**Background**

Machine builders and small automation firms buy grippers from our catalogue to load lathes and assembly cells. They need a pneumatic three-jaw parallel gripper that centres round parts and leaves a passage open through its middle. We expect to sell 500 a year.

**Goals**

- Stroke of 8 mm per jaw, within 0.05 mm, in 0.1 s.
- Total jaw force at 0.6 MPa of 1,700 N closing and 1,920 N opening, with fingers up to 100 mm long.
- An 8.5 kg workpiece held by friction alone.
- Grip position repeatable to 0.01 mm.
- Five million grips without regreasing.
- A 10 mm rod or hose passes through the centre.

**Constraints**

- At most 75 mm tall over everything, inside a 150 mm circle with the jaws open, and at most 1.7 kg.
- Filtered air, 0.8 MPa at most. Protection to IP40.
- Robot side: three M8 bolts on an 88 mm circle, two 5 mm dowels 88 mm apart, and an M14 x 1 accessory thread in the central passage.
- Fingers: on each jaw, two 8 mm centring sleeves 19 mm apart, with M5 screws through them.
- Air: two G1/8 side ports. For hoseless adapters, M5 ports in the mounting face: opening air 25 mm and purge air 41 mm from the axis, in line with one jaw; closing air 38 mm out and 9 mm to the side.
- Sensing: the customer's round magnetic switches, two of 4 mm and one of 6.5 mm.
- Our sprung ejector needs three 6.8 mm holes on a 58 mm circle in the finger side.
- Works cost of at most 400 euros, with tooling spread over the first 1,500 units.

We have a general machine shop with grinding, sheet-metal work and assembly. Regular suppliers cover castings, forgings, extrusions, mouldings, sintered parts, springs, heat treatment, coatings, linear guides and pneumatic components.

The designer's answer:

## What the fingers ask for

Heights below run from the finger face.

- **Lifting.** 8.5 kg weighs 83 N. At a finger friction of 0.1 it needs 830 N of total grip just to hang still.
- **Tilting.** Opening force per jaw is 1,920 / 3 = 640 N at 0.6 MPa, so about 850 N at 0.8 MPa. It acts 100 mm below the finger face, while the drive holds the jaw up to 23 mm above it. The guide sees 850 × 0.123 = 105 N m.
- **Off-centre work.** One jaw may touch first and take the whole drive force.

## One piston for three jaws

The jaws must centre, so they need one common drive. The options assume 0.6 MPa, 140 N of seal drag and friction of 0.1. The wedge options use a 66 mm bore and a 28 mm rod: 2,805 mm² × 0.6 = 1,683 N closing.

| Drive | At the brief's limits | Result |
|---|---|---|
| Three radial cylinders | 640 N / 0.6 MPa needs a 37 mm bore each, before friction | Needs a separate linkage to centre |
| Piston and wedge, 45° | 1,543 / tan 50.7° = 1,260 N | Too weak |
| Piston and wedge, 20° | 3,200 N, but 22 mm of piston stroke; piston room and wedge room are each 5 mm taller than at 25° | About 83 mm tall |
| Piston and wedge, 30° | 1,543 / tan 35.7° = 2,150 N, 14 mm of stroke | Too weak with 100 mm fingers |
| Piston and wedge, 25° | 1,543 / tan 30.7° = 2,600 N, 17.35 mm of stroke | Chosen |

These forces are at the hooks, before guide friction. With 100 mm fingers I estimate that the 30° wedge would leave only 1,480 N closing and 1,670 N opening. A bore of about 70 mm would close that gap, but would leave no wall at the front switch groove instead of 2 mm. The 25° wedge costs 6.7 mm of height instead. Even with it, a 60 mm bore would give only 2,000 N at the hooks, or about 1,350 N with 100 mm fingers.

The cylinder sits above the jaws. The stack is the jaws and wedge room up to 28.35 mm, a 4.5 mm floor, the cylinder to 62.7 mm and the cover to 70.2 mm.

## Hooks that push and pull

The piston's hollow rod ends in a wedge with three sloping T-hooks, each in a T-slot of its jaw. Moving up, the hooks draw the jaws in; moving down, they push them out.

A piston stroke of 17.35 mm at 25° gives 8.09 mm. The T-slot's play takes 0.08 mm and the guide's up to 0.02 mm.

The hooks are 12 mm wide on 6.4 mm necks. With the jaws open, only 4.5 mm of hook height is engaged. Two ledges of 2.5 × 5.0 mm then carry about 1,370 N at 0.8 MPa, or 55 MPa, and up to three times that if one jaw grips alone. Hook and jaw are therefore both case-hardened and ground.

If one jaw grips alone, (3,181 mm² × 0.8 − 140) / tan 30.7° = 4,050 N pushes the wedge sideways. The rod's bore is only 4.5 mm long and mostly seal groove, so it cannot guide. Three flats on the wedge's hub slide on housing flats 16 mm from the axis, and a POM ring guides the piston 28 mm above. Even if the flats took it all, they would see about 48 MPa where the jaw grooves interrupt them. The hook also pushes 25 mm off the axis, which tips the wedge and puts about 2,405 × 25 / 28 = 2,150 N on the ring, to be tested.

## Teeth for the tilting moment

Bought rolling guides would use up much of the 400 euros, so the jaws slide directly in the housing. About 40 mm of jaw is engaged at either end of travel.

One tooth a side, 3.2 mm deep in contact, would see about 62 MPa from the 105 N m. Three a side bring it to about 21 MPa: 105,000 / (6 × 3.2 × 40² / 6). A jaw that grips alone would see up to three times that, to be tested. The teeth have 0.06 mm of play before coating, and flutes across them hold grease.

## A passage through moving seals

A fixed tube, 17.5 mm outside and 13 mm inside, runs through the piston rod. It keeps the passage apart from the air and carries the M14 x 1 thread. A flange under the cover and three tabs on the centre plate hold it, so it needs no screws.

## What 500 a year allows

A casting tool would have to be paid off over 1,500 units, and every bore, guide and joint face would still need cutting. The cost aim therefore favours bar and sheet.

| Piece | Material | Process and what it asks |
|---|---|---|
| Housing | Aluminium 6061-T6 | Turned, milled, hard anodised; guides open at the ends for the cutter |
| Rear cover | Aluminium 6061-T6 | Turned, milled, drilled, hard anodised; spigot and tube seat in one chucking |
| Centre tube | Aluminium 6061-T6 | Turned, slotted, hard anodised, polished |
| Base jaw, 3 | 16MnCr5 | Milled, case-hardened, ground; room for the wheel in the T-slot |
| Wedge | 16MnCr5 | Turned, milled, case-hardened, ground; reliefs beside ground faces |
| Piston | Aluminium 6061-T6 | Turned, milled; rim, bore and grooves in one chucking |
| Ring nut | 11SMnPb30 | Turned, drilled; thread and bearing face in one chucking |
| Centre plate | Stainless 304 | Laser-cut, countersunk |

Bought parts are nine nitrile O-rings, the guide ring, three magnets, dowels, screws, plugs and a spring pin.

## Air and switch leads

Each G1/8 port meets a 3.3 mm drilling. Closing air runs down the wall to a pocket at the cylinder floor. Opening air rises into the cover, crosses above the spigot's seal in a plugged drilling, and drops into the rear chamber. The three M5 ports in the mounting face are plugged until an adapter uses them.

At 0.8 MPa the cover is pushed off with at most 3,421 mm² × 0.8 = 2,740 N, or 456 N for each of six M4 screws.

Nothing electric is inside. Three magnets in the piston face three switch slots, and the pin keeps them lined up. The leads leave through slots in the guide tier.

## Getting the hooks into the jaws

1. Press in the dowels, fit the rod seal, grease the guides and slide in the jaws.
2. With the jaws drawn outward, raise the wedge from the finger side until its hooks are just under the T-slot lips. Push each jaw in until it stops on its hook, then push the wedge home. Lead-ins on the lips gather the jaws.
3. From the rear, fit the piston with its magnets, seals and guide ring, then the ring nut, tube, passage seals and cover.
4. Fit the port plugs and the centre plate.

For new piston seals, the gripper comes off the robot and the cover, tube, nut and piston come out. The jaws stay in place.

## Check against the brief

- **Stroke:** met at nominal sizes, 7.99 to 8.01 mm. The piston's stroke must hold within 0.05 mm, which is 0.02 mm at the jaw. That leaves 0.02 mm for the T-slots' tolerance, still to be set.
- **Force:** to be tested with 100 mm fingers. From the 30° wedge's figures, 25° gives 1,480 × tan 35.7° / tan 30.7° = 1,790 N closing, and likewise 2,020 N opening. About 2% of that is lost again because the taller jaws are held 3 mm higher, which leaves about 1,750 N and 1,980 N. A little more friction would use up these 3% in hand. If the test falls short, the jaws and guides must be longer; the 150 mm circle has room, but the mass limit leaves little. At 25 mm I estimate 2,260 N and 2,560 N.
- **Payload:** to be tested with the force. 1,750 × 0.1 = 175 N against 83 N, which leaves about 1.1 g for upward acceleration. That is 2.1 times the weight, where friction grips are usually rated at two.
- **Stroke time:** to be tested. Opening moves 55.2 cm³ in 0.1 s, about 65 m/s in the 3.3 mm drilling.
- **Repeatability and five million grips:** to be tested. The guides' play, about 0.035 mm after coating, exceeds 0.01 mm, so the parts must seat alike at every grip; otherwise the guides need a closer fit.
- **Passage:** met, 13 mm.
- **Height:** met, 73.2 mm with the dowels.
- **Circle, jaws open:** met, about 132 mm.
- **Mass:** met, about 1.6 kg, close to the 1.7 kg allowed.
- **0.8 MPa:** to be tested on each chamber. The thinnest long cylinder wall, 2 mm, sees 0.8 × 33 / 2 = 13 MPa.
- **IP40:** to be tested. The widest gap into the mechanism is 0.45 mm, round the tube's nose. Fine dust can still enter the guides.
- **Robot, finger, air, switch and ejector interfaces:** met in size; switching through the cylinder wall is to be tested.
- **Cost:** not shown. Machining times, suppliers' prices and tooling must be added up against the 400 euros before release. Bar and sheet stock, and jaws that slide directly in the housing, serve it.

Two weak spots remain. The wedge does not lock and there is no spring, so the grip is lost with the air unless the user fits a check valve. A falling part can injure someone, so the manual calls for piloted check valves with a manual vent in both air lines, and the catalogue offers them as accessories. Their fit, cost and holding time are still to be settled before release. The force also depends on grease: at a friction of 0.17, I estimate 1,800 N closing at 25 mm, but only 1,250 N at 100 mm, which misses the 1,700 N. This stays open: the grease must keep friction near 0.1 for the whole life, or the jaws need a low-friction coating.

design.py (build123d, millimetres) builds the pieces and their assembly, and ends with product, the parts list, where each made piece names the folder of its shop programs. Its other words: bodies: what moves as one, the first standing still; joins: how the copies of a body hold; joints: a tree, each at 0 in the pose drawn; flexible: thin and springy; stops: copies that meet at the end of a range; loops: pins that close a linkage; order: each copy with the way it comes from, and how far; show: about six seconds of the product at work; stands: false if it is held, hung or bolted down; mounted: what a wall, door or bench holds; along: threaded on before the wire is fixed; yearly: how many are made in a year; spec: the ratings, loads, sizes and flows of such a product; aside: pushed off its place meanwhile; drives: what moves each axis; tools: tool points with their payload.

FILE: design.py
"""Pneumatic three-jaw centric gripper with multi-tooth guides and a through bore, jaws down and closed."""

import math

from build123d import *


# Levels, from the finger face of the jaws up to the mounting face
FACE_Z = 1.5
WEB_Z = 17.5
SHOULDER_Z = 38.35
TOP_Z = 62.7
MOUNT_Z = 70.2
PLATE_Z = 0.7
ROOF_Z = 28.35  # roof of the wedge room
FLOOR_Z = 32.85  # cylinder floor

# Motion
ARM_ANGLES = (90, 210, 330)
WEB_ANGLES = (30, 150, 270)
JAW_STROKE = 8
PISTON_STROKE = 17.35
STROKE_TIME = 0.1  # seconds
SLOPE = 25  # of the hooks to the axis: they travel the jaw's stroke and the play of T-slot and guide
LEAD_IN = 0.5
SEAL_LEAD_L = 1.3  # length of a lead-in that an O-ring passes: 21 degrees
EDGE = 0.3

# Housing, outside
GUIDE_D = 120
FLAT_R = 51
ARM_W = 41
RIB_R = 36.5
RIB_SIDE = 25
RIB_ROOT = 3.3
RIB_CORNER = 2.5
CYLINDER_D = 100
SEAM_CHAMFER = 0.3
SCALLOP_AT = 51
SCALLOP_R = 12
SCALLOP_ANGLES = (208, 332)
SWITCH_ANGLE = 292
SWITCH_SCALLOP_R = 11
SWITCH_GROOVE_D = 6.6
SWITCH_GROOVE_AT = 38.3
CABLE_SLOT_W = 5.6
CABLE_SLOT_AT = 38.8
PUSHER_D = 6.8
PUSHER_AT = 29
PUSHER_DEPTH = 18

# Two C-slots for 4 mm round cylinder switches, one for each end of the stroke, sunk in channels at the back
C_SLOT_ANGLES = (45, 135)
C_SLOT_AT, C_SLOT_D, C_SLOT_MOUTH = 38.3, 4.2, 2.8
CHANNEL_AT, CHANNEL_W = 40.7, 7.2

# Multi-tooth guide
SLOT_W = 17
SLOT_Z = 25.55
GROOVE_SPAN = 24
GROOVE_W = 2.6
GROOVE_PITCH = 5.5
GROOVE_Z = 6.4
GROOVE_LEVELS = [GROOVE_Z + k * GROOVE_PITCH for k in range(3)]
MOUTH_CHAMFER = 0.6
GUIDE_PLAY = 0.06  # the anodising takes 0.025 of it, and jaws and wedge are ground to their guides

# Cylinder and wedge room: the wedge's hub slides between three flats, and the rod's bore only holds its seal
BORE_D = 66
ROD_D, ROD_BORE_D = 28, 28.25
ROOM_FLAT = 16
ROOM_REACH = 46

# O-rings (bore, cord) and their grooves (diameter, width): sliding ones are squeezed 11 to 12%, static ones about 20%
PISTON_SEAL, PISTON_GROOVE = (62, 2), (62.45, 2.5)
ROD_SEAL, ROD_GROOVE = (27.5, 2), (31.55, 2.5)
TUBE_SEAL, TUBE_GROOVE = (17, 1.5), (20.15, 2)
HUB_SEAL, HUB_GROOVE = (23.5, 1.5), (26.4, 2)
HEAD_SEAL, HEAD_GROOVE = (17.5, 1.5), (17.6, 2)
COVER_SEAL, COVER_SEAL_GROOVE = (63, 1.5), (63.6, 1.85)
PASSAGE_SEAL, PASSAGE_SEAT_D, PASSAGE_SEAT_DEPTH = (5, 1.5), 8, 1.2
ROD_SEAL_Z = 30.65

# Robot face: M8 from the adapter, or M6 with washers through the thread's core from the jaw side
MOUNT_AT = 44
MOUNT_THREAD = 8
MOUNT_CLEAR = 8.4
DOWEL_D, DOWEL_L, DOWEL_PROUD = 5, 20, 3  # ISO 2338
DOWEL_ANGLES = (0, 180)
DOWEL_DEPTH = 10.5
DOWEL_TIGHT, DOWEL_CLEAR = 4.97, 5.3  # in the housing and in the cover

# M4 screws of cover and plate, fitted with medium locking compound
SCREW_D = 4
SCREW_CLEAR = 4.5
SCREW_CORE = 3.3
THREAD_DEPTH, CORE_DEPTH = 10, 12.5
COVER_SCREW_AT = 42
COVER_SCREW_ANGLES = (60, 120, 190, 230, 310, 350)
COVER_SCREW_L = 12  # ISO 4762
COUNTERBORE_D, COUNTERBORE_DEPTH = 8, 4.4
PLATE_SCREW_AT = 20
PLATE_SCREW_L = 10  # ISO 10642
COUNTERSINK_D = 2.24 * SCREW_D
PLATE_CLEAR = 5.2  # leaves a land under the plate's countersink; the housing is countersunk to it, clear of the head

# Air: two G1/8 side ports (ISO 16030), repeated as M5 on the mounting face beside an M5 purge port
PORT_D, PORT_PITCH, PORT_CORE = 9.728, 0.907, 8.8
PORT_X, PORT_Z = 9, 50.5
PORT_FACE_Y, PORT_FACE_D = 47, 15
PORT_THREAD = 6.5
PASSAGE_D, PASSAGE_Y, PURGE_Y = 3.3, 38, 41
OPEN_PASSAGE, CLOSE_PASSAGE, PURGE_PASSAGE = (PORT_X, PASSAGE_Y), (-PORT_X, PASSAGE_Y), (0, PURGE_Y)
PASSAGES = (OPEN_PASSAGE, CLOSE_PASSAGE, PURGE_PASSAGE)
PASSAGE_ENDS = (PORT_Z, FLOOR_Z, ROOF_Z - 1)
FEED_D, FEED_W, FEED_AT = 20, 1.3, 29.2
CROSS_Z, INLET_AT, INLET_D = 3.75, 26, 4  # the opening air crosses over the spigot's seal inside the cover
DIRECT_PORTS = ((0, 25), CLOSE_PASSAGE, PURGE_PASSAGE)
PORT_PLUG, CROSS_PLUG, PLUG_SUNK = (5, 5), (4, 4), 0.5  # ISO 4026, thread and length
CROSS_THREAD_DEPTH = 6

# Rear cover
COVER_T = MOUNT_Z - TOP_Z
COVER_GROOVE_W, COVER_GROOVE_AT = 7.2, 38.6
COVER_SCALLOP_AT, COVER_SCALLOP_ANGLE, COVER_SCALLOP_R = 48.5, 329, 9.5
COVER_LOBE_R = 5
SPIGOT_D, SPIGOT_H = 65.9, 4
COVER_SEAL_DEPTH = SEAL_LEAD_L + COVER_SEAL_GROOVE[1] / 2
DISH_D, DISH_DEPTH = 58, 0.8
NUT_ROOM_D, NUT_ROOM_Z = 34, 1.5

# Centre tube: its slotted nose is smaller than the bore of the seal that it passes
NOSE_D, TUBE_BORE = 16.5, 13
TUBE_D, NOSE_L, RAMP_L = 17.5, 3.2, 2
TUBE_L = MOUNT_Z - PLATE_Z
TUBE_MOUTH = 0.8
TUBE_SLOT_W, TUBE_SLOT_DEPTH = 6.4, 2.6
HEAD_D, HEAD_L, HEAD_PLAY = 20, 4.5, 0.15
FLANGE_D, FLANGE_T, FLANGE_PLAY = 24, 1.5, 0.2
HEAD_SEAL_DEPTH = 2.3
TUBE_THREAD, TUBE_THREAD_L = 14, 14  # M14 x 1 for accessories

# Centre plate
PLATE_D = 50
PLATE_T = 2.28  # stock sheet
LOBE_R, LOBE_AT, LOBE_ROOT = 8, 27.5, 1
PLATE_HOLE_D = 17.4
TAB_W, TAB_R = 5.8, 7.5
RECESS_Z, RECESS_PLAY = PLATE_Z + PLATE_T, 0.25

# Base jaw, along its travel from the gripper's axis
JAW_W, JAW_H = 16.5, 25.35
JAW_END, PAD_START = 57, 27.5
JAW_NOSE, JAW_STEP = 9.1, 3.2
TOOTH_SPAN, TOOTH_W = GROOVE_SPAN - GUIDE_PLAY, GROOVE_W - GUIDE_PLAY
TOOTH_CHAMFER = 0.3
FINGER_HOLES = (33, 52)
SLEEVE_D, SLEEVE_DEPTH = 8, 2.5  # seats for 8 mm centring sleeves
FINGER_THREAD, FINGER_THREAD_DEPTH = 5, 11
FINGER_CORE, FINGER_CORE_DEPTH = 4.2, 14
GREASE_AT, GREASE_R, GREASE_DEPTH = (26, 35, 44), 3.2, 0.8
LIP_Z, LIP_RAMP, LIP_RAMP_SPAN = 4.9, 1.3, 11.4  # lower end of the T-slot's lips, and their lead-in
FLOOR_TRIM = 0.2  # blunts the lower end of the T-slot's floor

# Wedge: its sloping planes are given by their radius on its underside
WEDGE_Z = JAW_STEP + PISTON_STROKE
WEDGE_D, WEDGE_H = 52.2, 7.5
WEDGE_FLAT = ROOM_FLAT - GUIDE_PLAY / 2
WEDGE_BORE = 17.7
HOOK_W, NECK_W, HOOK_CHAMFER = 12, 6.4, 0.5
HOOK_SIDE_PLAY = 0.6  # keeps the hook off the corners that the grinding wheel leaves in the T-slot
FLANK_R, LIP_R, HOOK_IN_R, HOOK_OUT_R = 13.9, 14.3, 18.3, 22.9
HOOK_PLAY = 0.04
HOOK_TRAVEL = PISTON_STROKE * math.tan(math.radians(SLOPE))
ROD_L = FLOOR_Z + PISTON_STROKE - WEDGE_Z
ROD_RELIEF_D, ROD_RELIEF_W = 27.4, 1.3
ROD_LEAD_L = 1
SEAT_D, SEAT_L, SEAT_PLAY = 24, 6.3, 0.04
NUT_THREAD, FINE_PITCH, THREAD_LEAD = 22, 1, 0.7
THREAD_RELIEF_D, THREAD_RELIEF_W = 20.4, 1.5
TUBE_SEAL_Z = 24.3
PIN_D, PIN_L, PIN_AT, PIN_Z = 2, 4, 9.65, 1.3  # ISO 8752 spring pin, 2.4 across where it is free

# Piston and ring nut
PISTON_Z = WEDGE_Z + ROD_L
PISTON_D = 65.6
PISTON_H = TOP_Z - SPIGOT_H + DISH_DEPTH - PISTON_Z
LOWER_RELIEF, UPPER_RELIEF, LOWER_STOP_D, UPPER_STOP_D = 0.3, 1, 38, 44
BAND_W, BAND_T, BAND_GAP = 2.4, 1.55, 2  # guide ring, for a groove of 2.5 to ISO 10766
BAND_GROOVE = (62.85, 2.5)
BAND_Z, PISTON_SEAL_Z = 2.55, 6.05
HUB_H, HUB_SEAL_Z = 7, 4.5
NUT_SEAT_D = 33
PIN_SLOT_W, PIN_SLOT_AT, PIN_SLOT_DEPTH = 2.5, 14, 2.6
BLEED_W = 4
MAGNET_D, MAGNET_H, MAGNET_AT, MAGNET_POCKET_D = 6, 3, 26.4, 6.2  # grade N35SH, for 90 C
MAGNET_ANGLES = (*C_SLOT_ANGLES, SWITCH_ANGLE)
NUT_D, NUT_H = 32, 6
NUT_HOLES, NUT_HOLE_D, NUT_HOLE_AT = 4, 2.5, 13.5
WEDGE_L = ROD_L + HUB_H + NUT_H

FAR = 100
UP = (Align.CENTER, Align.CENTER, Align.MIN)
OUT = (Align.MIN, Align.CENTER)


def polar(radius, angle):
    return radius * math.cos(math.radians(angle)), radius * math.sin(math.radians(angle))


def around(radius, angles, z=0):
    """Places on a circle, each with its x pointing outward."""
    return [Location((*polar(radius, a), z), (0, 0, a)) for a in angles]


def bearing_of(point):
    return math.degrees(math.atan2(point[1], point[0]))


def on_slope(radius, height):
    """Radius of one of the wedge's planes at a height above the wedge's underside."""
    return radius + height * HOOK_TRAVEL / PISTON_STROKE


def slope_band(inner, outer, low, high, base=0):
    """Corners (radius, z) of the band between two of the wedge's planes; base is the z of its underside."""
    return [(on_slope(r, z - base), z) for r, z in ((inner, low), (outer, low), (outer, high), (inner, high))]


def groove_corners(from_d, groove, z):
    """Corners (radius, z) of an O-ring groove, going up."""
    d, w = groove
    return [(from_d / 2, z - w / 2), (d / 2, z - w / 2), (d / 2, z + w / 2), (from_d / 2, z + w / 2)]


def drilled(d, depth):
    """A blind hole with its 118 degree point, from z = 0 downward."""
    point = d / 2 / math.tan(math.radians(59))
    with BuildPart(mode=Mode.PRIVATE) as hole:
        with BuildSketch(Plane.XZ):
            Polygon((0, -depth - point), (d / 2, -depth), (d / 2, 0), (0, 0), align=None)
        revolve(axis=Axis.Z)
    return hole.part


def arm_outline():
    """The three arms with the ribs between them."""
    with BuildSketch(mode=Mode.PRIVATE) as outline:
        Circle(RIB_R)
        with Locations(*around(RIB_SIDE, ARM_ANGLES)):
            Rectangle(FAR, FAR, align=OUT, mode=Mode.SUBTRACT)
        with Locations(*around(0, ARM_ANGLES)):
            Rectangle(FAR, ARM_W, align=OUT)
        Circle(GUIDE_D / 2, mode=Mode.INTERSECT)
        root = math.hypot(RIB_SIDE, ARM_W / 2)
        fillet([v for v in outline.vertices() if abs(math.hypot(v.X, v.Y) - RIB_R) < 0.01], RIB_CORNER)
        fillet([v for v in outline.vertices() if abs(math.hypot(v.X, v.Y) - root) < 0.01], RIB_ROOT)
    return outline.sketch


def cylinder_outline():
    """The cylinder tier with its three scallops."""
    with BuildSketch(mode=Mode.PRIVATE) as outline:
        Circle(CYLINDER_D / 2)
        with Locations(*around(SCALLOP_AT, SCALLOP_ANGLES)):
            Circle(SCALLOP_R, mode=Mode.SUBTRACT)
        with Locations(polar(SCALLOP_AT, SWITCH_ANGLE)):
            Circle(SWITCH_SCALLOP_R, mode=Mode.SUBTRACT)
    return outline.sketch


def cover_outline():
    """As the cylinder tier, with an open groove over each switch and a rounded lobe over the right-hand scallop."""
    with BuildSketch(mode=Mode.PRIVATE) as outline:
        Circle(CYLINDER_D / 2)
        with Locations(polar(COVER_SCALLOP_AT, COVER_SCALLOP_ANGLE)):
            Circle(COVER_SCALLOP_R, mode=Mode.SUBTRACT)
        fillet(outline.vertices().filter_by(lambda v: v.Y < -1).sort_by(Axis.Y)[-1], COVER_LOBE_R)
        with Locations(polar(SCALLOP_AT, SCALLOP_ANGLES[0])):
            Circle(SCALLOP_R, mode=Mode.SUBTRACT)
        with Locations(polar(SCALLOP_AT, SWITCH_ANGLE)):
            Circle(SWITCH_SCALLOP_R, mode=Mode.SUBTRACT)
        with Locations(*around(COVER_GROOVE_AT, MAGNET_ANGLES)):
            Circle(COVER_GROOVE_W / 2, mode=Mode.SUBTRACT)
            Rectangle(FAR, COVER_GROOVE_W, align=OUT, mode=Mode.SUBTRACT)
    return outline.sketch


def plate_outline(play=0):
    """The disc with its three lobes."""
    with BuildSketch(mode=Mode.PRIVATE) as outline:
        Circle(PLATE_D / 2 + play)
        with Locations(*around(0, WEB_ANGLES)):
            Rectangle(LOBE_AT, 2 * (LOBE_R + play), align=OUT)
        with Locations(*around(LOBE_AT, WEB_ANGLES)):
            Circle(LOBE_R + play)
        side = math.sqrt((PLATE_D / 2 + play) ** 2 - (LOBE_R + play) ** 2)
        roots = [(place * Pos(side, way * (LOBE_R + play))).position for place in around(0, WEB_ANGLES) for way in (1, -1)]
        fillet([outline.vertices().sort_by_distance(root)[0] for root in roots], LOBE_ROOT - play)
    return outline.sketch


def plate_window():
    """The plate's centre hole, with three tabs that keep the tube from turning."""
    with BuildSketch(mode=Mode.PRIVATE) as window:
        Circle(PLATE_HOLE_D / 2)
        with Locations(*around(0, ARM_ANGLES)):
            Rectangle(FAR, TAB_W, align=OUT, mode=Mode.SUBTRACT)
        Circle(TAB_R)
    return window.sketch


def triangle(flat):
    """Three flats at that distance from the axis, with a corner toward each jaw."""
    with BuildSketch(mode=Mode.PRIVATE) as outline:
        RegularPolygon(flat, 3, major_radius=False, rotation=ARM_ANGLES[0])
    return outline.sketch


def make_housing():
    with BuildPart() as housing:
        # Arms, guide tier and cylinder tier
        with BuildSketch(Plane.XY.offset(FACE_Z)):
            add(arm_outline())
        extrude(amount=WEB_Z - FACE_Z)
        with BuildSketch(Plane.XY.offset(WEB_Z)):
            Circle(GUIDE_D / 2)
            with Locations(*around(FLAT_R, WEB_ANGLES)):
                Rectangle(FAR, FAR, align=OUT, mode=Mode.SUBTRACT)
        extrude(amount=SHOULDER_Z - WEB_Z)
        with BuildSketch(Plane.XY.offset(SHOULDER_Z)):
            add(cylinder_outline())
        extrude(amount=TOP_Z - SHOULDER_Z)
        chamfer(housing.edges().group_by(Axis.Z)[-1], SEAM_CHAMFER)

        # Toothed guides, chamfered at their mouths
        for angle in ARM_ANGLES:
            with BuildSketch(Plane.YZ.rotated((0, 0, angle))):
                Rectangle(SLOT_W, SLOT_Z, align=(Align.CENTER, Align.MIN))
                with Locations(*[(0, z) for z in GROOVE_LEVELS]):
                    Rectangle(GROOVE_SPAN, GROOVE_W)
            extrude(amount=FAR, mode=Mode.SUBTRACT)
        mouths = []
        for edge in housing.edges():
            mid = edge @ 0.5
            in_guide = any(abs((mid.rotate(Axis.Z, -a)).Y) < GROOVE_SPAN / 2 + 0.1 for a in ARM_ANGLES)
            if abs(math.hypot(mid.X, mid.Y) - GUIDE_D / 2) < 0.01 and in_guide and FACE_Z + 0.1 < mid.Z < SLOT_Z + 0.1:
                mouths.append(edge)
        chamfer(mouths, MOUTH_CHAMFER)

        # Rod bore with its seal groove, and cylinder with its lead-in
        rod, bore = ROD_BORE_D / 2, BORE_D / 2
        with BuildSketch(Plane.XZ):
            Polygon((0, ROOF_Z), (rod + EDGE, ROOF_Z), (rod, ROOF_Z + EDGE),
                    *groove_corners(ROD_BORE_D, ROD_GROOVE, ROD_SEAL_Z), (rod, FLOOR_Z - EDGE), (rod + EDGE, FLOOR_Z),
                    (bore, FLOOR_Z), (bore, TOP_Z - SEAL_LEAD_L), (bore + LEAD_IN, TOP_Z), (0, TOP_Z), align=None)
        revolve(axis=Axis.Z, mode=Mode.SUBTRACT)

        # Guide flats for the wedge with their lead-in, and room for its hooks
        with BuildSketch(Plane.XY.offset(RECESS_Z)):
            add(triangle(ROOM_FLAT))
        extrude(amount=ROOF_Z - RECESS_Z, mode=Mode.SUBTRACT)
        with BuildSketch(Plane.XY.offset(RECESS_Z)):
            add(triangle(ROOM_FLAT + LEAD_IN))
        extrude(amount=LEAD_IN, taper=45, mode=Mode.SUBTRACT)
        with BuildSketch(Plane.XY.offset(SLOT_Z)):
            with Locations(*around(0, ARM_ANGLES)):
                Rectangle(ROOM_REACH - SLOT_W / 2, SLOT_W, align=OUT)
            with Locations(*around(ROOM_REACH - SLOT_W / 2, ARM_ANGLES)):
                Circle(SLOT_W / 2)
        extrude(amount=ROOF_Z - SLOT_Z, mode=Mode.SUBTRACT)

        # Recess and screw holes for the centre plate, and pockets for a sprung pusher
        with BuildSketch(Plane.XY):
            add(plate_outline(RECESS_PLAY))
        extrude(amount=RECESS_Z, mode=Mode.SUBTRACT)
        with Locations(*[Location((*polar(PLATE_SCREW_AT, a), RECESS_Z), (180, 0, 0)) for a in WEB_ANGLES]):
            add(drilled(SCREW_CORE, CORE_DEPTH), mode=Mode.SUBTRACT)
            CounterSinkHole(SCREW_D / 2, PLATE_CLEAR / 2, THREAD_DEPTH, 90)
        with Locations(*[Location((*polar(PUSHER_AT, a), RECESS_Z), (180, 0, 0)) for a in WEB_ANGLES]):
            add(drilled(PUSHER_D, PUSHER_DEPTH), mode=Mode.SUBTRACT)

        # Front groove for a round switch, and slot for its lead
        with Locations((*polar(SWITCH_GROOVE_AT, SWITCH_ANGLE), SHOULDER_Z)):
            Cylinder(SWITCH_GROOVE_D / 2, FAR, align=UP, mode=Mode.SUBTRACT)
        with BuildSketch(Plane.XY.offset(WEB_Z)):
            with Locations(*around(CABLE_SLOT_AT, [SWITCH_ANGLE])):
                Circle(CABLE_SLOT_W / 2)
                Rectangle(FAR, CABLE_SLOT_W, align=OUT)
        extrude(amount=TOP_Z - WEB_Z, mode=Mode.SUBTRACT)

        # C-slots through both tiers
        with BuildSketch(Plane.XY.offset(WEB_Z)):
            with Locations(*around(C_SLOT_AT, C_SLOT_ANGLES)):
                Circle(C_SLOT_D / 2)
                Rectangle(FAR, C_SLOT_MOUTH, align=OUT)
            with Locations(*around(CHANNEL_AT, C_SLOT_ANGLES)):
                Rectangle(FAR, CHANNEL_W, align=OUT)
        extrude(amount=TOP_Z - WEB_Z, mode=Mode.SUBTRACT)

        # Mounting holes
        with Locations(*around(MOUNT_AT, WEB_ANGLES, WEB_Z)):
            Cylinder(MOUNT_THREAD / 2, FAR, align=UP, mode=Mode.SUBTRACT)
        with Locations(*around(MOUNT_AT, WEB_ANGLES, TOP_Z)):
            add(drilled(MOUNT_CLEAR, TOP_Z - SHOULDER_Z), mode=Mode.SUBTRACT)

        # Cover screws and dowels
        with Locations(*around(COVER_SCREW_AT, COVER_SCREW_ANGLES, TOP_Z)):
            add(drilled(SCREW_CORE, CORE_DEPTH), mode=Mode.SUBTRACT)
            Cylinder(SCREW_D / 2, 2 * THREAD_DEPTH, mode=Mode.SUBTRACT)
        with Locations(*around(MOUNT_AT, DOWEL_ANGLES, TOP_Z)):
            add(drilled(DOWEL_TIGHT, DOWEL_DEPTH), mode=Mode.SUBTRACT)
            CounterSinkHole(DOWEL_TIGHT / 2, DOWEL_D / 2 + EDGE, 2 * EDGE, 90)

        # Air ports, their passages with an O-ring's seat at the seam, and the pocket to the rod side
        with Locations(*[Location((x, PORT_FACE_Y, PORT_Z), (-90, 0, 0)) for x in (PORT_X, -PORT_X)]):
            Cylinder(PORT_FACE_D / 2, CYLINDER_D / 2 - PORT_FACE_Y, align=UP, mode=Mode.SUBTRACT)
            Cylinder(PORT_D / 2, 2 * PORT_THREAD, mode=Mode.SUBTRACT)
            add(drilled(PORT_CORE, PORT_FACE_Y - PASSAGE_Y), mode=Mode.SUBTRACT)
        for at, z in zip(PASSAGES, PASSAGE_ENDS):
            with Locations((*at, TOP_Z)):
                add(drilled(PASSAGE_D, TOP_Z - z), mode=Mode.SUBTRACT)
                Cylinder(PASSAGE_SEAT_D / 2, 2 * PASSAGE_SEAT_DEPTH, mode=Mode.SUBTRACT)
        with Locations(*around(FEED_AT, [bearing_of(CLOSE_PASSAGE)], FLOOR_Z)):
            Cylinder(FEED_D / 2, FEED_W, align=UP, mode=Mode.SUBTRACT)
    return housing.part


def make_rear_cover():
    with BuildPart() as cover:
        with BuildSketch():
            add(cover_outline())
        extrude(amount=COVER_T)

        # Spigot with its seal groove, stop face, room for the ring nut and seat of the centre tube
        with BuildSketch(Plane.XZ):
            Polygon((0, -SPIGOT_H), (SPIGOT_D / 2 - EDGE, -SPIGOT_H), (SPIGOT_D / 2, EDGE - SPIGOT_H),
                    *groove_corners(SPIGOT_D, COVER_SEAL_GROOVE, -COVER_SEAL_DEPTH), (SPIGOT_D / 2, 0), (0, 0), align=None)
        revolve(axis=Axis.Z)
        stop_z, seat_z, flange = DISH_DEPTH - SPIGOT_H, COVER_T - HEAD_L, (FLANGE_D + FLANGE_PLAY) / 2
        with BuildSketch(Plane.XZ):
            Polygon((0, -SPIGOT_H), (DISH_D / 2, -SPIGOT_H), (DISH_D / 2, stop_z), (NUT_ROOM_D / 2, stop_z), (NUT_ROOM_D / 2, NUT_ROOM_Z), (flange, NUT_ROOM_Z),
                    (flange, seat_z), (HEAD_D / 2 + LEAD_IN, seat_z), (HEAD_D / 2, seat_z + SEAL_LEAD_L), (HEAD_D / 2, COVER_T), (0, COVER_T), align=None)
        revolve(axis=Axis.Z, mode=Mode.SUBTRACT)

        # Way of the opening air: up from the housing, inward along a plugged drilling, and down into the rear chamber
        way = bearing_of(OPEN_PASSAGE)
        with Locations(Location((*polar(CYLINDER_D / 2, way), CROSS_Z), (0, 0, way)) * Rot(0, 90, 0)):
            add(drilled(PASSAGE_D, CYLINDER_D / 2 - INLET_AT), mode=Mode.SUBTRACT)
            Cylinder(CROSS_PLUG[0] / 2, 2 * CROSS_THREAD_DEPTH, mode=Mode.SUBTRACT)
        for at, z in ((OPEN_PASSAGE, 0), (polar(INLET_AT, way), stop_z)):
            with Locations(Location((*at, z), (180, 0, 0))):
                add(drilled(INLET_D, CROSS_Z - z), mode=Mode.SUBTRACT)

        # Holes of the mounting face
        with Locations(*around(COVER_SCREW_AT, COVER_SCREW_ANGLES, COVER_T)):
            CounterBoreHole(SCREW_CLEAR / 2, COUNTERBORE_D / 2, COUNTERBORE_DEPTH)
        with Locations(*around(MOUNT_AT, WEB_ANGLES, COVER_T)):
            Hole(MOUNT_CLEAR / 2)
        with Locations(*around(MOUNT_AT, DOWEL_ANGLES, COVER_T)):
            Hole(DOWEL_CLEAR / 2)
        with Locations(*[(*at, COVER_T) for at in DIRECT_PORTS]):
            Hole(PORT_PLUG[0] / 2)
    return cover.part


def make_centre_tube():
    """Floats in its seal in the cover, shut in between the cover and the tabs of the centre plate."""
    bore, nose, tube, head, thread = TUBE_BORE / 2, NOSE_D / 2, TUBE_D / 2, (HEAD_D - HEAD_PLAY) / 2, TUBE_THREAD / 2
    head_z = TUBE_L - HEAD_L
    with BuildPart() as part:
        with BuildSketch(Plane.XZ):
            Polygon((bore + TUBE_MOUTH, 0), (nose - EDGE, 0), (nose, 2 * EDGE), (nose, NOSE_L), (tube, NOSE_L + RAMP_L),
                    (tube, head_z - FLANGE_T), (FLANGE_D / 2, head_z - FLANGE_T), (FLANGE_D / 2, head_z - EDGE), (FLANGE_D / 2 - EDGE, head_z), (head, head_z),
                    *groove_corners(2 * head, HEAD_GROOVE, TUBE_L - HEAD_SEAL_DEPTH), (head, TUBE_L - 2 * EDGE), (head - EDGE, TUBE_L),
                    (thread, TUBE_L), (thread, TUBE_L - TUBE_THREAD_L), (bore, TUBE_L - TUBE_THREAD_L), (bore, TUBE_MOUTH), align=None)
        revolve(axis=Axis.Z)
        with BuildSketch():
            with Locations(*around(0, ARM_ANGLES)):
                Rectangle(TUBE_D, TUBE_SLOT_W, align=OUT)
        extrude(amount=TUBE_SLOT_DEPTH, mode=Mode.SUBTRACT)
    return part.part


def make_centre_plate():
    with BuildPart() as plate:
        with BuildSketch():
            add(plate_outline())
            add(plate_window(), mode=Mode.SUBTRACT)
            with Locations(*around(PUSHER_AT, WEB_ANGLES)):
                Circle(PUSHER_D / 2, mode=Mode.SUBTRACT)
        extrude(amount=PLATE_T)
        with Locations(*[Location((*polar(PLATE_SCREW_AT, a), 0), (180, 0, 0)) for a in WEB_ANGLES]):
            CounterSinkHole(PLATE_CLEAR / 2, COUNTERSINK_D / 2, counter_sink_angle=90)
    return plate.part


def make_base_jaw():
    with BuildPart() as jaw:
        # Body with three teeth a side, stepped up over the centre plate
        with BuildSketch(Plane.YZ.offset(JAW_NOSE)) as section:
            Rectangle(JAW_W, JAW_H, align=(Align.CENTER, Align.MIN))
            with Locations(*[(0, z) for z in GROOVE_LEVELS]):
                Rectangle(TOOTH_SPAN, TOOTH_W)
            chamfer([v for v in section.vertices() if abs(v.X) > SLOT_W / 2], TOOTH_CHAMFER)
        extrude(amount=JAW_END - JAW_NOSE)
        Box(2 * PAD_START, GROOVE_SPAN, JAW_STEP, align=UP, mode=Mode.SUBTRACT)

        # Sloping face and T-slot for the wedge's hook
        for inner, outer, width in ((-FAR, LIP_R, FAR), (FLANK_R, HOOK_IN_R, NECK_W + HOOK_SIDE_PLAY), (HOOK_IN_R - HOOK_PLAY, HOOK_OUT_R + HOOK_PLAY, HOOK_W + HOOK_SIDE_PLAY)):
            with BuildSketch(Plane.XZ):
                Polygon(*slope_band(inner, outer, 0, JAW_H, WEDGE_Z), align=None)
            extrude(amount=width / 2, both=True, mode=Mode.SUBTRACT)

        # The lips end short of the slot's floor, in a lead-in: the floor stops the jaw on its hook before that enters
        Box(2 * on_slope(HOOK_OUT_R + FLOOR_TRIM, -PISTON_STROKE), GROOVE_SPAN, LIP_Z, align=UP, mode=Mode.SUBTRACT)
        ramp_x = on_slope(HOOK_IN_R, LIP_Z + LIP_RAMP - WEDGE_Z)
        with BuildSketch(Plane.XZ):
            Polygon((ramp_x - LIP_RAMP, LIP_Z), (ramp_x + LIP_RAMP, LIP_Z), (ramp_x, LIP_Z + LIP_RAMP), align=None)
        extrude(amount=LIP_RAMP_SPAN / 2, both=True, mode=Mode.SUBTRACT)
        with Locations(*[(ramp_x, way * LIP_RAMP_SPAN / 2, LIP_Z) for way in (1, -1)]):
            Cone(LIP_RAMP, 0, LIP_RAMP, align=UP, mode=Mode.SUBTRACT)

        # Grease flutes across the teeth
        with Locations(*[(x, way * (TOOTH_SPAN / 2 + GREASE_R - GREASE_DEPTH)) for x in GREASE_AT for way in (1, -1)]):
            Cylinder(GREASE_R, JAW_H, align=UP, mode=Mode.SUBTRACT)

        # Finger holes: sleeve seat over an M5 thread, which is kept soft
        with Locations(*[Location((x, 0, 0), (180, 0, 0)) for x in FINGER_HOLES]):
            add(drilled(FINGER_CORE, FINGER_CORE_DEPTH), mode=Mode.SUBTRACT)
            Cylinder(FINGER_THREAD / 2, 2 * FINGER_THREAD_DEPTH, mode=Mode.SUBTRACT)
            Cylinder(SLEEVE_D / 2, 2 * SLEEVE_DEPTH, mode=Mode.SUBTRACT)
        seats = jaw.faces().sort_by(Axis.Z)[0].inner_wires()
        chamfer([edge for seat in seats for edge in seat.edges()], EDGE)
    return jaw.part


def make_wedge():
    """Three T-hooks on a hollow piston rod; the three flats of the hub between them take the side force"""
    bore, rod, seat, thread = WEDGE_BORE / 2, ROD_D / 2, (SEAT_D - SEAT_PLAY) / 2, NUT_THREAD / 2
    seat_end = ROD_L + SEAT_L
    with BuildPart() as wedge:
        with BuildSketch():
            add(triangle(WEDGE_FLAT))
        extrude(amount=WEDGE_H)
        chamfer(wedge.edges().filter_by(Plane.XY), EDGE)
        with BuildSketch():
            with Locations(*around(0, ARM_ANGLES)):
                Rectangle(FAR, HOOK_W, align=OUT)
        extrude(amount=WEDGE_H)
        Cylinder(WEDGE_D / 2, WEDGE_H, align=UP, mode=Mode.INTERSECT)
        for angle in ARM_ANGLES:
            # Back, sides and undercuts of the hook
            side = Plane.XZ.rotated((0, 0, angle))
            with BuildSketch(side):
                Polygon(*slope_band(HOOK_OUT_R, FAR, 0, WEDGE_H), align=None)
            extrude(amount=HOOK_W, both=True, mode=Mode.SUBTRACT)
            for width, outer in ((HOOK_W, FAR), (NECK_W, HOOK_IN_R)):
                for way in (1, -1):
                    with BuildSketch(side.offset(way * width / 2)):
                        Polygon(*slope_band(FLANK_R, outer, 0, WEDGE_H), align=None)
                    extrude(amount=way * HOOK_W, mode=Mode.SUBTRACT)

            # Lead-ins along both edges of the hook's back; its turned tip is the lead-in at the top
            back = Plane((*polar(HOOK_OUT_R, angle), 0), x_dir=(*polar(1, angle + 90), 0), z_dir=(*polar(HOOK_TRAVEL, angle), PISTON_STROKE))
            with BuildSketch(back):
                with Locations((HOOK_W / 2, 0), (-HOOK_W / 2, 0)):
                    RegularPolygon(HOOK_CHAMFER, 4)
            extrude(amount=2 * WEDGE_H, both=True, mode=Mode.SUBTRACT)

        # Rod with its grinding relief, piston seat and thread
        with BuildSketch(Plane.XZ):
            Polygon((0, WEDGE_H), (ROD_RELIEF_D / 2, WEDGE_H), (ROD_RELIEF_D / 2, WEDGE_H + ROD_RELIEF_W), (rod, WEDGE_H + ROD_RELIEF_W),
                    (rod, ROD_L - ROD_LEAD_L), (rod - LEAD_IN, ROD_L), (seat, ROD_L), (seat, seat_end - ROD_LEAD_L), (seat - LEAD_IN, seat_end),
                    (THREAD_RELIEF_D / 2, seat_end), (THREAD_RELIEF_D / 2, seat_end + THREAD_RELIEF_W), (thread, seat_end + THREAD_RELIEF_W),
                    (thread, WEDGE_L - THREAD_LEAD), (thread - THREAD_LEAD, WEDGE_L), (0, WEDGE_L), align=None)
        revolve(axis=Axis.Z)

        # Bore for the centre tube, with its seal groove
        with BuildSketch(Plane.XZ):
            Polygon((0, 0), (bore + LEAD_IN, 0), (bore, LEAD_IN), *groove_corners(WEDGE_BORE, TUBE_GROOVE, TUBE_SEAL_Z),
                    (bore, WEDGE_L - LEAD_IN), (bore + LEAD_IN, WEDGE_L), (0, WEDGE_L), align=None)
        revolve(axis=Axis.Z, mode=Mode.SUBTRACT)

        # Blind hole for the pin that clocks the piston, so that a magnet faces each switch
        with Locations(Location((0, PIN_AT, ROD_L + PIN_Z), (-90, 0, 0))):
            Cylinder(PIN_D / 2, PIN_L, align=UP, mode=Mode.SUBTRACT)
    return wedge.part


def make_piston():
    """A disc with a stop land on each side, clamped against the rod's shoulder; only its guide ring and seal touch the cylinder"""
    bore, rim, low, high = SEAT_D / 2, PISTON_D / 2, LOWER_RELIEF, PISTON_H - UPPER_RELIEF
    with BuildPart() as piston:
        with BuildSketch(Plane.XZ):
            Polygon((bore + EDGE, 0), (LOWER_STOP_D / 2, 0), (LOWER_STOP_D / 2, low), (rim - EDGE, low), (rim, low + EDGE),
                    *groove_corners(PISTON_D, BAND_GROOVE, BAND_Z), *groove_corners(PISTON_D, PISTON_GROOVE, PISTON_SEAL_Z),
                    (rim, high - EDGE), (rim - EDGE, high), (UPPER_STOP_D / 2, high),
                    (UPPER_STOP_D / 2, PISTON_H), (NUT_SEAT_D / 2 + EDGE, PISTON_H), (NUT_SEAT_D / 2, PISTON_H - EDGE), (NUT_SEAT_D / 2, HUB_H), (bore, HUB_H),
                    *groove_corners(SEAT_D, HUB_GROOVE, HUB_SEAL_Z)[::-1], (bore, EDGE), align=None)
        revolve(axis=Axis.Z)

        # Magnet pockets, and a channel that lets air across the upper stop
        with Locations(*around(MAGNET_AT, MAGNET_ANGLES, high - MAGNET_H)):
            Cylinder(MAGNET_POCKET_D / 2, MAGNET_H, align=UP, mode=Mode.SUBTRACT)
        with Locations((0, 0, high)):
            Box(BLEED_W, PISTON_D, UPPER_RELIEF, align=UP, mode=Mode.SUBTRACT)

        # Slot for the locating pin
        with BuildSketch():
            SlotCenterPoint((0, 0), (0, PIN_SLOT_AT), PIN_SLOT_W)
            Rectangle(FAR, FAR, align=(Align.CENTER, Align.MIN), mode=Mode.INTERSECT)
        extrude(amount=PIN_SLOT_DEPTH, mode=Mode.SUBTRACT)
    return piston.part


def make_ring_nut():
    """M22 x 1, with holes for a pin socket, tightened to 30 N m with medium locking compound"""
    with BuildPart() as nut:
        Cylinder(NUT_D / 2, NUT_H, align=UP)
        chamfer(nut.edges().filter_by(GeomType.CIRCLE), EDGE)
        Hole(NUT_THREAD / 2)
        with PolarLocations(NUT_HOLE_AT, NUT_HOLES):
            Hole(NUT_HOLE_D / 2)
    return nut.part


def hex_socket(z, across_flats, depth):
    with BuildPart(mode=Mode.PRIVATE) as socket:
        with BuildSketch(Plane.XY.offset(z)):
            RegularPolygon(across_flats / 2, 6, major_radius=False)
        extrude(amount=-depth)
    return socket.part


def make_cover_screw():
    head_d, head_h, key, key_depth = 7, 4, 3, 2.2
    with BuildPart() as screw:
        Cylinder(head_d / 2, head_h, align=UP)
        with Locations((0, 0, -COVER_SCREW_L)):
            Cylinder(SCREW_D / 2, COVER_SCREW_L, align=UP)
        rims = screw.edges().filter_by(GeomType.CIRCLE).sort_by(Axis.Z)
        chamfer([rims[0], rims[-1]], EDGE)
        add(hex_socket(head_h, key, key_depth), mode=Mode.SUBTRACT)
    return screw.part


def make_plate_screw():
    shank, head, key, key_depth = SCREW_D / 2, COUNTERSINK_D / 2, 2.5, 1.8
    with BuildPart() as screw:
        with BuildSketch(Plane.XZ):
            Polygon((0, -PLATE_SCREW_L), (shank - EDGE, -PLATE_SCREW_L), (shank, EDGE - PLATE_SCREW_L), (shank, shank - head), (head, 0), (0, 0), align=None)
        revolve(axis=Axis.Z)
        add(hex_socket(0, key, key_depth), mode=Mode.SUBTRACT)
    return screw.part


def make_plug(d, length):
    """A set screw, fitted with thread sealant"""
    key, key_depth = d / 2, 0.4 * d
    with BuildPart() as plug:
        with Locations((0, 0, -length)):
            Cylinder(d / 2, length, align=UP)
        chamfer(plug.edges().sort_by(Axis.Z)[0], LEAD_IN)
        add(hex_socket(0, key, key_depth), mode=Mode.SUBTRACT)
    return plug.part


def make_guide_ring():
    """Scarf-cut, so that it opens over the piston's rim and lets the air through to the seal"""
    with BuildPart() as ring:
        Cylinder(BAND_GROOVE[0] / 2 + BAND_T, BAND_W)
        Hole(BAND_GROOVE[0] / 2)
        Box(BORE_D, BAND_GAP, BORE_D / 4, rotation=(45, 0, 0), align=(Align.MIN, Align.CENTER, Align.CENTER), mode=Mode.SUBTRACT)
    return ring.part


def make_dowel():
    with BuildPart() as dowel:
        Cylinder(DOWEL_D / 2, DOWEL_L, align=UP)
        chamfer(dowel.edges().filter_by(GeomType.CIRCLE), LEAD_IN)
    return dowel.part


def make_locating_pin():
    """A slotted spring pin, as squeezed by its hole"""
    wall, slit = 0.4, 0.2
    with BuildPart() as pin:
        Cylinder(PIN_D / 2, PIN_L, align=UP)
        chamfer(pin.edges().filter_by(GeomType.CIRCLE), wall / 2)
        Hole(PIN_D / 2 - wall)
        Box(PIN_D, slit, PIN_L, align=(Align.MIN, Align.CENTER, Align.MIN), mode=Mode.SUBTRACT)
    return pin.part


def make_magnet():
    with BuildPart() as magnet:
        Cylinder(MAGNET_D / 2, MAGNET_H, align=UP)
    return magnet.part


def make_o_ring(bore, cord):
    with BuildPart() as ring:
        Torus((bore + cord) / 2, cord / 2)
    return ring.part


if __name__ == "__main__":
    jaw, cover_screw, plate_screw, plug = make_base_jaw(), make_cover_screw(), make_plate_screw(), make_plug(*PORT_PLUG)
    dowel, magnet, passage_seal = make_dowel(), make_magnet(), make_o_ring(*PASSAGE_SEAL)
    cross_way = bearing_of(OPEN_PASSAGE)
    assembly = Compound(children=[
        Location((0, 0, 0)) * make_housing(),  # Housing-1
        Location((0, 0, TOP_Z)) * make_rear_cover(),  # Rear cover-1
        Location((0, 0, PLATE_Z)) * make_centre_tube(),  # Centre tube-1
        Location((0, 0, PLATE_Z)) * make_centre_plate(),  # Centre plate-1
        *[place * jaw for place in around(0, ARM_ANGLES)],  # Base jaw
        Location((0, 0, WEDGE_Z)) * make_wedge(),  # Wedge-1
        Location((0, 0, PISTON_Z)) * make_piston(),  # Piston-1
        Location((0, 0, PISTON_Z + HUB_H)) * make_ring_nut(),  # Ring nut-1
        Location((0, PIN_AT, PISTON_Z + PIN_Z), (-90, 0, 0)) * make_locating_pin(),  # Locating pin-1
        *[place * magnet for place in around(MAGNET_AT, MAGNET_ANGLES, PISTON_Z + PISTON_H - UPPER_RELIEF - MAGNET_H)],  # Magnet
        Location((0, 0, PISTON_Z + BAND_Z)) * make_guide_ring(),  # Guide ring-1
        Location((0, 0, PISTON_Z + PISTON_SEAL_Z)) * make_o_ring(*PISTON_SEAL),  # Piston seal-1
        Location((0, 0, ROD_SEAL_Z)) * make_o_ring(*ROD_SEAL),  # Rod seal-1
        Location((0, 0, WEDGE_Z + TUBE_SEAL_Z)) * make_o_ring(*TUBE_SEAL),  # Tube seal-1
        Location((0, 0, PISTON_Z + HUB_SEAL_Z)) * make_o_ring(*HUB_SEAL),  # Piston hub seal-1
        Location((0, 0, MOUNT_Z - HEAD_SEAL_DEPTH)) * make_o_ring(*HEAD_SEAL),  # Tube head seal-1
        Location((0, 0, TOP_Z - COVER_SEAL_DEPTH)) * make_o_ring(*COVER_SEAL),  # Cover seal-1
        *[Location((*at, TOP_Z - PASSAGE_SEAT_DEPTH / 2)) * passage_seal for at in PASSAGES],  # Passage seal
        *[place * dowel for place in around(MOUNT_AT, DOWEL_ANGLES, MOUNT_Z + DOWEL_PROUD - DOWEL_L)],  # Dowel
        *[place * cover_screw for place in around(COVER_SCREW_AT, COVER_SCREW_ANGLES, MOUNT_Z - COUNTERBORE_DEPTH)],  # Cover screw
        *[Location((*polar(PLATE_SCREW_AT, a), PLATE_Z), (180, 0, 0)) * plate_screw for a in WEB_ANGLES],  # Plate screw
        *[Location((*at, MOUNT_Z - PLUG_SUNK)) * plug for at in DIRECT_PORTS],  # Port plug
        Location((*polar(CYLINDER_D / 2 - PLUG_SUNK, cross_way), TOP_Z + CROSS_Z), (0, 0, cross_way)) * Rot(0, 90, 0) * make_plug(*CROSS_PLUG),  # Cross plug-1
    ])

# Ratings: air at 0.6 MPa, 0.8 at most; the jaws' forces are sums over the three
PRESSURE, PEAK_PRESSURE = 0.6, 0.8
CLOSING_AREA = math.pi / 4 * (BORE_D**2 - ROD_D**2)
OPENING_AREA = math.pi / 4 * (BORE_D**2 - TUBE_D**2)
# With friction of 0.1 on hooks and guides and 140 N of seal drag, the jaws give a third more than these at 25 mm from the finger face,
# and 3% more at 100 mm.
CLOSING_FORCE, OPENING_FORCE = 1700, 1920
FINGER_L = 100  # the user's longest finger
GOLD = "#e6cd82 anodised aluminium"


def copies(name, count):
    return [f"{name}-{k + 1}" for k in range(count)]


def o_ring(size):
    return {"bought": f"ORING {size[0]}x{size[1]}", "material": "rubber NBR", "finish": "black rubber"}


def thread(male, d, pitch, z0, z1):
    return {"male": male, "d": d, "pitch": pitch, "from": [0, 0, z0], "to": [0, 0, z1]}


JAWS = [(f"jaw {k + 1}", f"Base jaw-{k + 1}", a) for k, a in enumerate(ARM_ANGLES)]
HOOK_Z = (WEDGE_Z + JAW_H) / 2
HOOK_R = on_slope((HOOK_IN_R + HOOK_OUT_R) / 2, HOOK_Z - WEDGE_Z)
ABOVE, BELOW = [0, 0, 1], [0, 0, -1]

product = {
    "name": "Pneumatic three-jaw gripper with multi-tooth guides and through bore, size 100",
    "yearly": 500,
    "pieces": {
        "Housing": {"folder": "housing", "material": "aluminium 6061-T6", "finish": GOLD},
        "Rear cover": {"folder": "rear_cover", "material": "aluminium 6061-T6", "finish": GOLD},
        "Centre tube": {"folder": "centre_tube", "material": "aluminium 6061-T6", "finish": GOLD},
        "Centre plate": {"folder": "centre_plate", "material": "stainless steel 304", "finish": "brushed stainless steel"},
        "Base jaw": {"folder": "base_jaw", "material": "case-hardening steel 16MnCr5", "finish": "blackened steel"},
        "Wedge": {"folder": "wedge", "material": "case-hardening steel 16MnCr5", "finish": "steel",
                  "threads": [thread(True, NUT_THREAD, FINE_PITCH, ROD_L + SEAT_L + THREAD_RELIEF_W, WEDGE_L)]},
        "Piston": {"folder": "piston", "material": "aluminium 6061-T6", "finish": "aluminium"},
        "Ring nut": {"folder": "ring_nut", "material": "free-cutting steel 11SMnPb30", "finish": "blackened steel",
                     "threads": [thread(False, NUT_THREAD, FINE_PITCH, 0, NUT_H)]},
        "Locating pin": {"bought": f"spring pin ISO 8752 {PIN_D}x{PIN_L}", "material": "spring steel", "finish": "blackened steel", "grams": 0.06},
        "Magnet": {"bought": f"MAGNET {MAGNET_D}x{MAGNET_H}"},
        "Guide ring": {"bought": f"piston guide ring {BORE_D} for groove {BAND_GROOVE[1]}x{BAND_T}, POM, scarf-cut", "material": "acetal (POM)",
                       "finish": "dark grey plastic", "grams": 1, "flexible": True},
        "Piston seal": o_ring(PISTON_SEAL),
        "Rod seal": o_ring(ROD_SEAL),
        "Tube seal": o_ring(TUBE_SEAL),
        "Piston hub seal": o_ring(HUB_SEAL),
        "Tube head seal": o_ring(HEAD_SEAL),
        "Cover seal": o_ring(COVER_SEAL),
        "Passage seal": o_ring(PASSAGE_SEAL),
        "Dowel": {"bought": f"ISO2338 {DOWEL_D}x{DOWEL_L}"},
        "Cover screw": {"bought": f"ISO4762 M{SCREW_D}x{COVER_SCREW_L}"},
        "Plate screw": {"bought": f"ISO10642 M{SCREW_D}x{PLATE_SCREW_L}", "finish": "zinc steel"},
        "Port plug": {"bought": f"ISO4026 M{PORT_PLUG[0]}x{PORT_PLUG[1]}"},
        "Cross plug": {"bought": f"ISO4026 M{CROSS_PLUG[0]}x{CROSS_PLUG[1]}"},
    },
    "bodies": {
        "housing": ["Housing-1"],
        "piston": ["Wedge-1", "Piston-1", "Ring nut-1", "Locating pin-1", "Guide ring-1", "Piston seal-1", "Tube seal-1", "Piston hub seal-1", *copies("Magnet", 3)],
        **{body: [copy] for body, copy, _ in JAWS},
    },
    "joins": [
        ["Locating pin-1", "Wedge-1", "press"],
        *[[copy, "Housing-1", "press"] for copy in copies("Dowel", 2)],
        *[[copy, "Piston-1", "glue"] for copy in copies("Magnet", 3)],
    ],
    "joints": [
        {"name": "piston", "type": "slide", "on": "housing", "moves": "piston", "at": [0, 0, FLOOR_Z], "axis": BELOW, "range": [0, PISTON_STROKE]},
        *[{"name": body, "type": "slide", "on": "housing", "moves": body, "at": [*polar(RIB_R, a), GROOVE_LEVELS[1]], "axis": [*polar(1, a), 0], "range": [0, HOOK_TRAVEL]}
          for body, _, a in JAWS],
    ],
    "loops": [{"between": ["piston", body], "type": "slot", "at": [*polar(HOOK_R, a), HOOK_Z], "axis": [*polar(1, a + 90), 0],
               "along": [*polar(math.sin(math.radians(SLOPE)), a), math.cos(math.radians(SLOPE))]} for body, _, a in JAWS],
    "stops": [
        {"joint": "piston", "at": 0, "between": ["Piston-1", "Rear cover-1"]},
        {"joint": "piston", "at": PISTON_STROKE, "between": ["Piston-1", "Housing-1"]},
    ],
    # Supply: filtered air from a 5/2 valve outside, to the two G1/8 ports; the port at +x opens the jaws, the one at -x closes them.
    # Nothing inside is electric: the piston's magnets work the user's 24 V switches, "open" in one C-slot and "gripped" in the other.
    # The rating is that of the closing stroke; opening gives an eighth more
    "drives": [{"joint": "piston", "by": ["Housing-1", "Piston-1"], "rated": round(PRESSURE * CLOSING_AREA), "peak": round(PEAK_PRESSURE * CLOSING_AREA),
                "speed": PISTON_STROKE / STROKE_TIME}],
    "tools": [{"on": "Base jaw-1", "at": [0, sum(FINGER_HOLES) / 2, 0], "payload_kg": 8.5}],
    "order": [
        {"put": ["Housing-1"]},
        {"put": copies("Dowel", 2), "from": ABOVE, "travel": 15},
        {"put": ["Rod seal-1"], "from": ABOVE, "travel": 35},
        *[{"put": [copy], "from": [*polar(1, a), 0], "travel": 55} for _, copy, a in JAWS],
        {"group": "wedge", "steps": [
            {"put": ["Wedge-1"]},
            {"put": ["Tube seal-1"], "from": ABOVE, "travel": 20},
            {"put": ["Locating pin-1"], "from": [0, 1, 0], "travel": 10},
        ]},
        # The jaws stand pushed out, and the wedge goes up between its guide flats until the tops of its hooks are just under the lips of the T-slots.
        # Each jaw in turn is pushed in until its slot's floor stops on the hook; the wedge then goes home, over the lead-ins, and draws all three in.
        {"put": ["@wedge"], "from": BELOW, "travel": 70, "aside": {copy: [*polar(WEDGE_D / 2 - JAW_NOSE + 1, a), 0] for _, copy, a in JAWS}},
        {"group": "piston", "steps": [
            {"put": ["Piston-1"]},
            {"put": copies("Magnet", 3), "from": ABOVE, "travel": 10},
            {"put": ["Piston hub seal-1"], "from": ABOVE, "travel": 10},
            {"put": ["Piston seal-1"], "from": ABOVE, "travel": 10},
            {"put": ["Guide ring-1"], "from": BELOW, "travel": 10},
        ]},
        {"put": ["@piston"], "from": ABOVE, "travel": 30},
        {"put": ["Ring nut-1"], "from": ABOVE, "travel": 20},
        {"group": "tube", "steps": [
            {"put": ["Centre tube-1"]},
            {"put": ["Tube head seal-1"], "from": ABOVE, "travel": 10},
        ]},
        {"put": ["@tube"], "from": ABOVE, "travel": 70},
        {"put": copies("Passage seal", 3), "from": ABOVE, "travel": 10},
        {"group": "cover", "steps": [
            {"put": ["Rear cover-1"]},
            {"put": ["Cross plug-1"], "from": [*polar(1, bearing_of(OPEN_PASSAGE)), 0], "travel": 10},
            {"put": ["Cover seal-1"], "from": BELOW, "travel": 10},
        ]},
        {"put": ["@cover"], "from": ABOVE, "travel": 20},
        {"put": copies("Cover screw", 6), "from": ABOVE, "travel": 20},
        {"put": copies("Port plug", 3), "from": ABOVE, "travel": 10},
        {"put": ["Centre plate-1"], "from": BELOW, "travel": 10},
        {"put": copies("Plate screw", 3), "from": BELOW, "travel": 15},
    ],
    "show": [
        {"move": {"piston": PISTON_STROKE}, "seconds": 1.5},
        {"move": {"piston": 0}, "seconds": 1.5},
        {"move": {"piston": PISTON_STROKE}, "seconds": 0.7},
        {"move": {"piston": 0}, "seconds": 0.7},
        {"move": {"piston": PISTON_STROKE}, "seconds": 0.7},
        {"move": {"piston": 0}, "seconds": 0.7},
    ],
    "stands": False,
    "mounted": ["Rear cover-1", "Housing-1"],  # the cover lies on the robot's adapter, whose bolts and dowel holes hold the housing
    "spec": {
        "grams": 1600,
        "ip": 40,
        "mates": [["Housing-1", "G1/8"], ["Housing-1", f"PCD {2 * MOUNT_AT}"], ["Base jaw-1", f"M{FINGER_THREAD}"], ["Centre tube-1", f"M{TUBE_THREAD}x{FINE_PITCH}"]],
        "work": [{"drive": "piston", "by": "fluid", "out": body, "travel": JAW_STROKE, "newtons": OPENING_FORCE / 3, "rated": round(PRESSURE * OPENING_AREA / 3)} for body, _, _ in JAWS],
        "loads": [{"in": "Housing-1", "bar": 10 * PEAK_PRESSURE},
                  *[{"on": copy, "newtons": round(CLOSING_FORCE / 3), "way": [*polar(1, a), 0], "at": [*polar(FINGER_HOLES[0], a), -FINGER_L]} for _, copy, a in JAWS]],
        "flows": [
            {"of": "air", "bar": 10 * PRESSURE, "in": [PORT_X, PORT_FACE_Y - 2, PORT_Z], "out": [0, -(DISH_D + UPPER_STOP_D) / 4, PISTON_Z + PISTON_H - UPPER_RELIEF / 2]},
            {"of": "air", "bar": 10 * PRESSURE, "in": [-PORT_X, PORT_FACE_Y - 2, PORT_Z], "out": [0, (BORE_D + ROD_D) / 4, (FLOOR_Z + PISTON_Z) / 2]},
        ],
    },
}
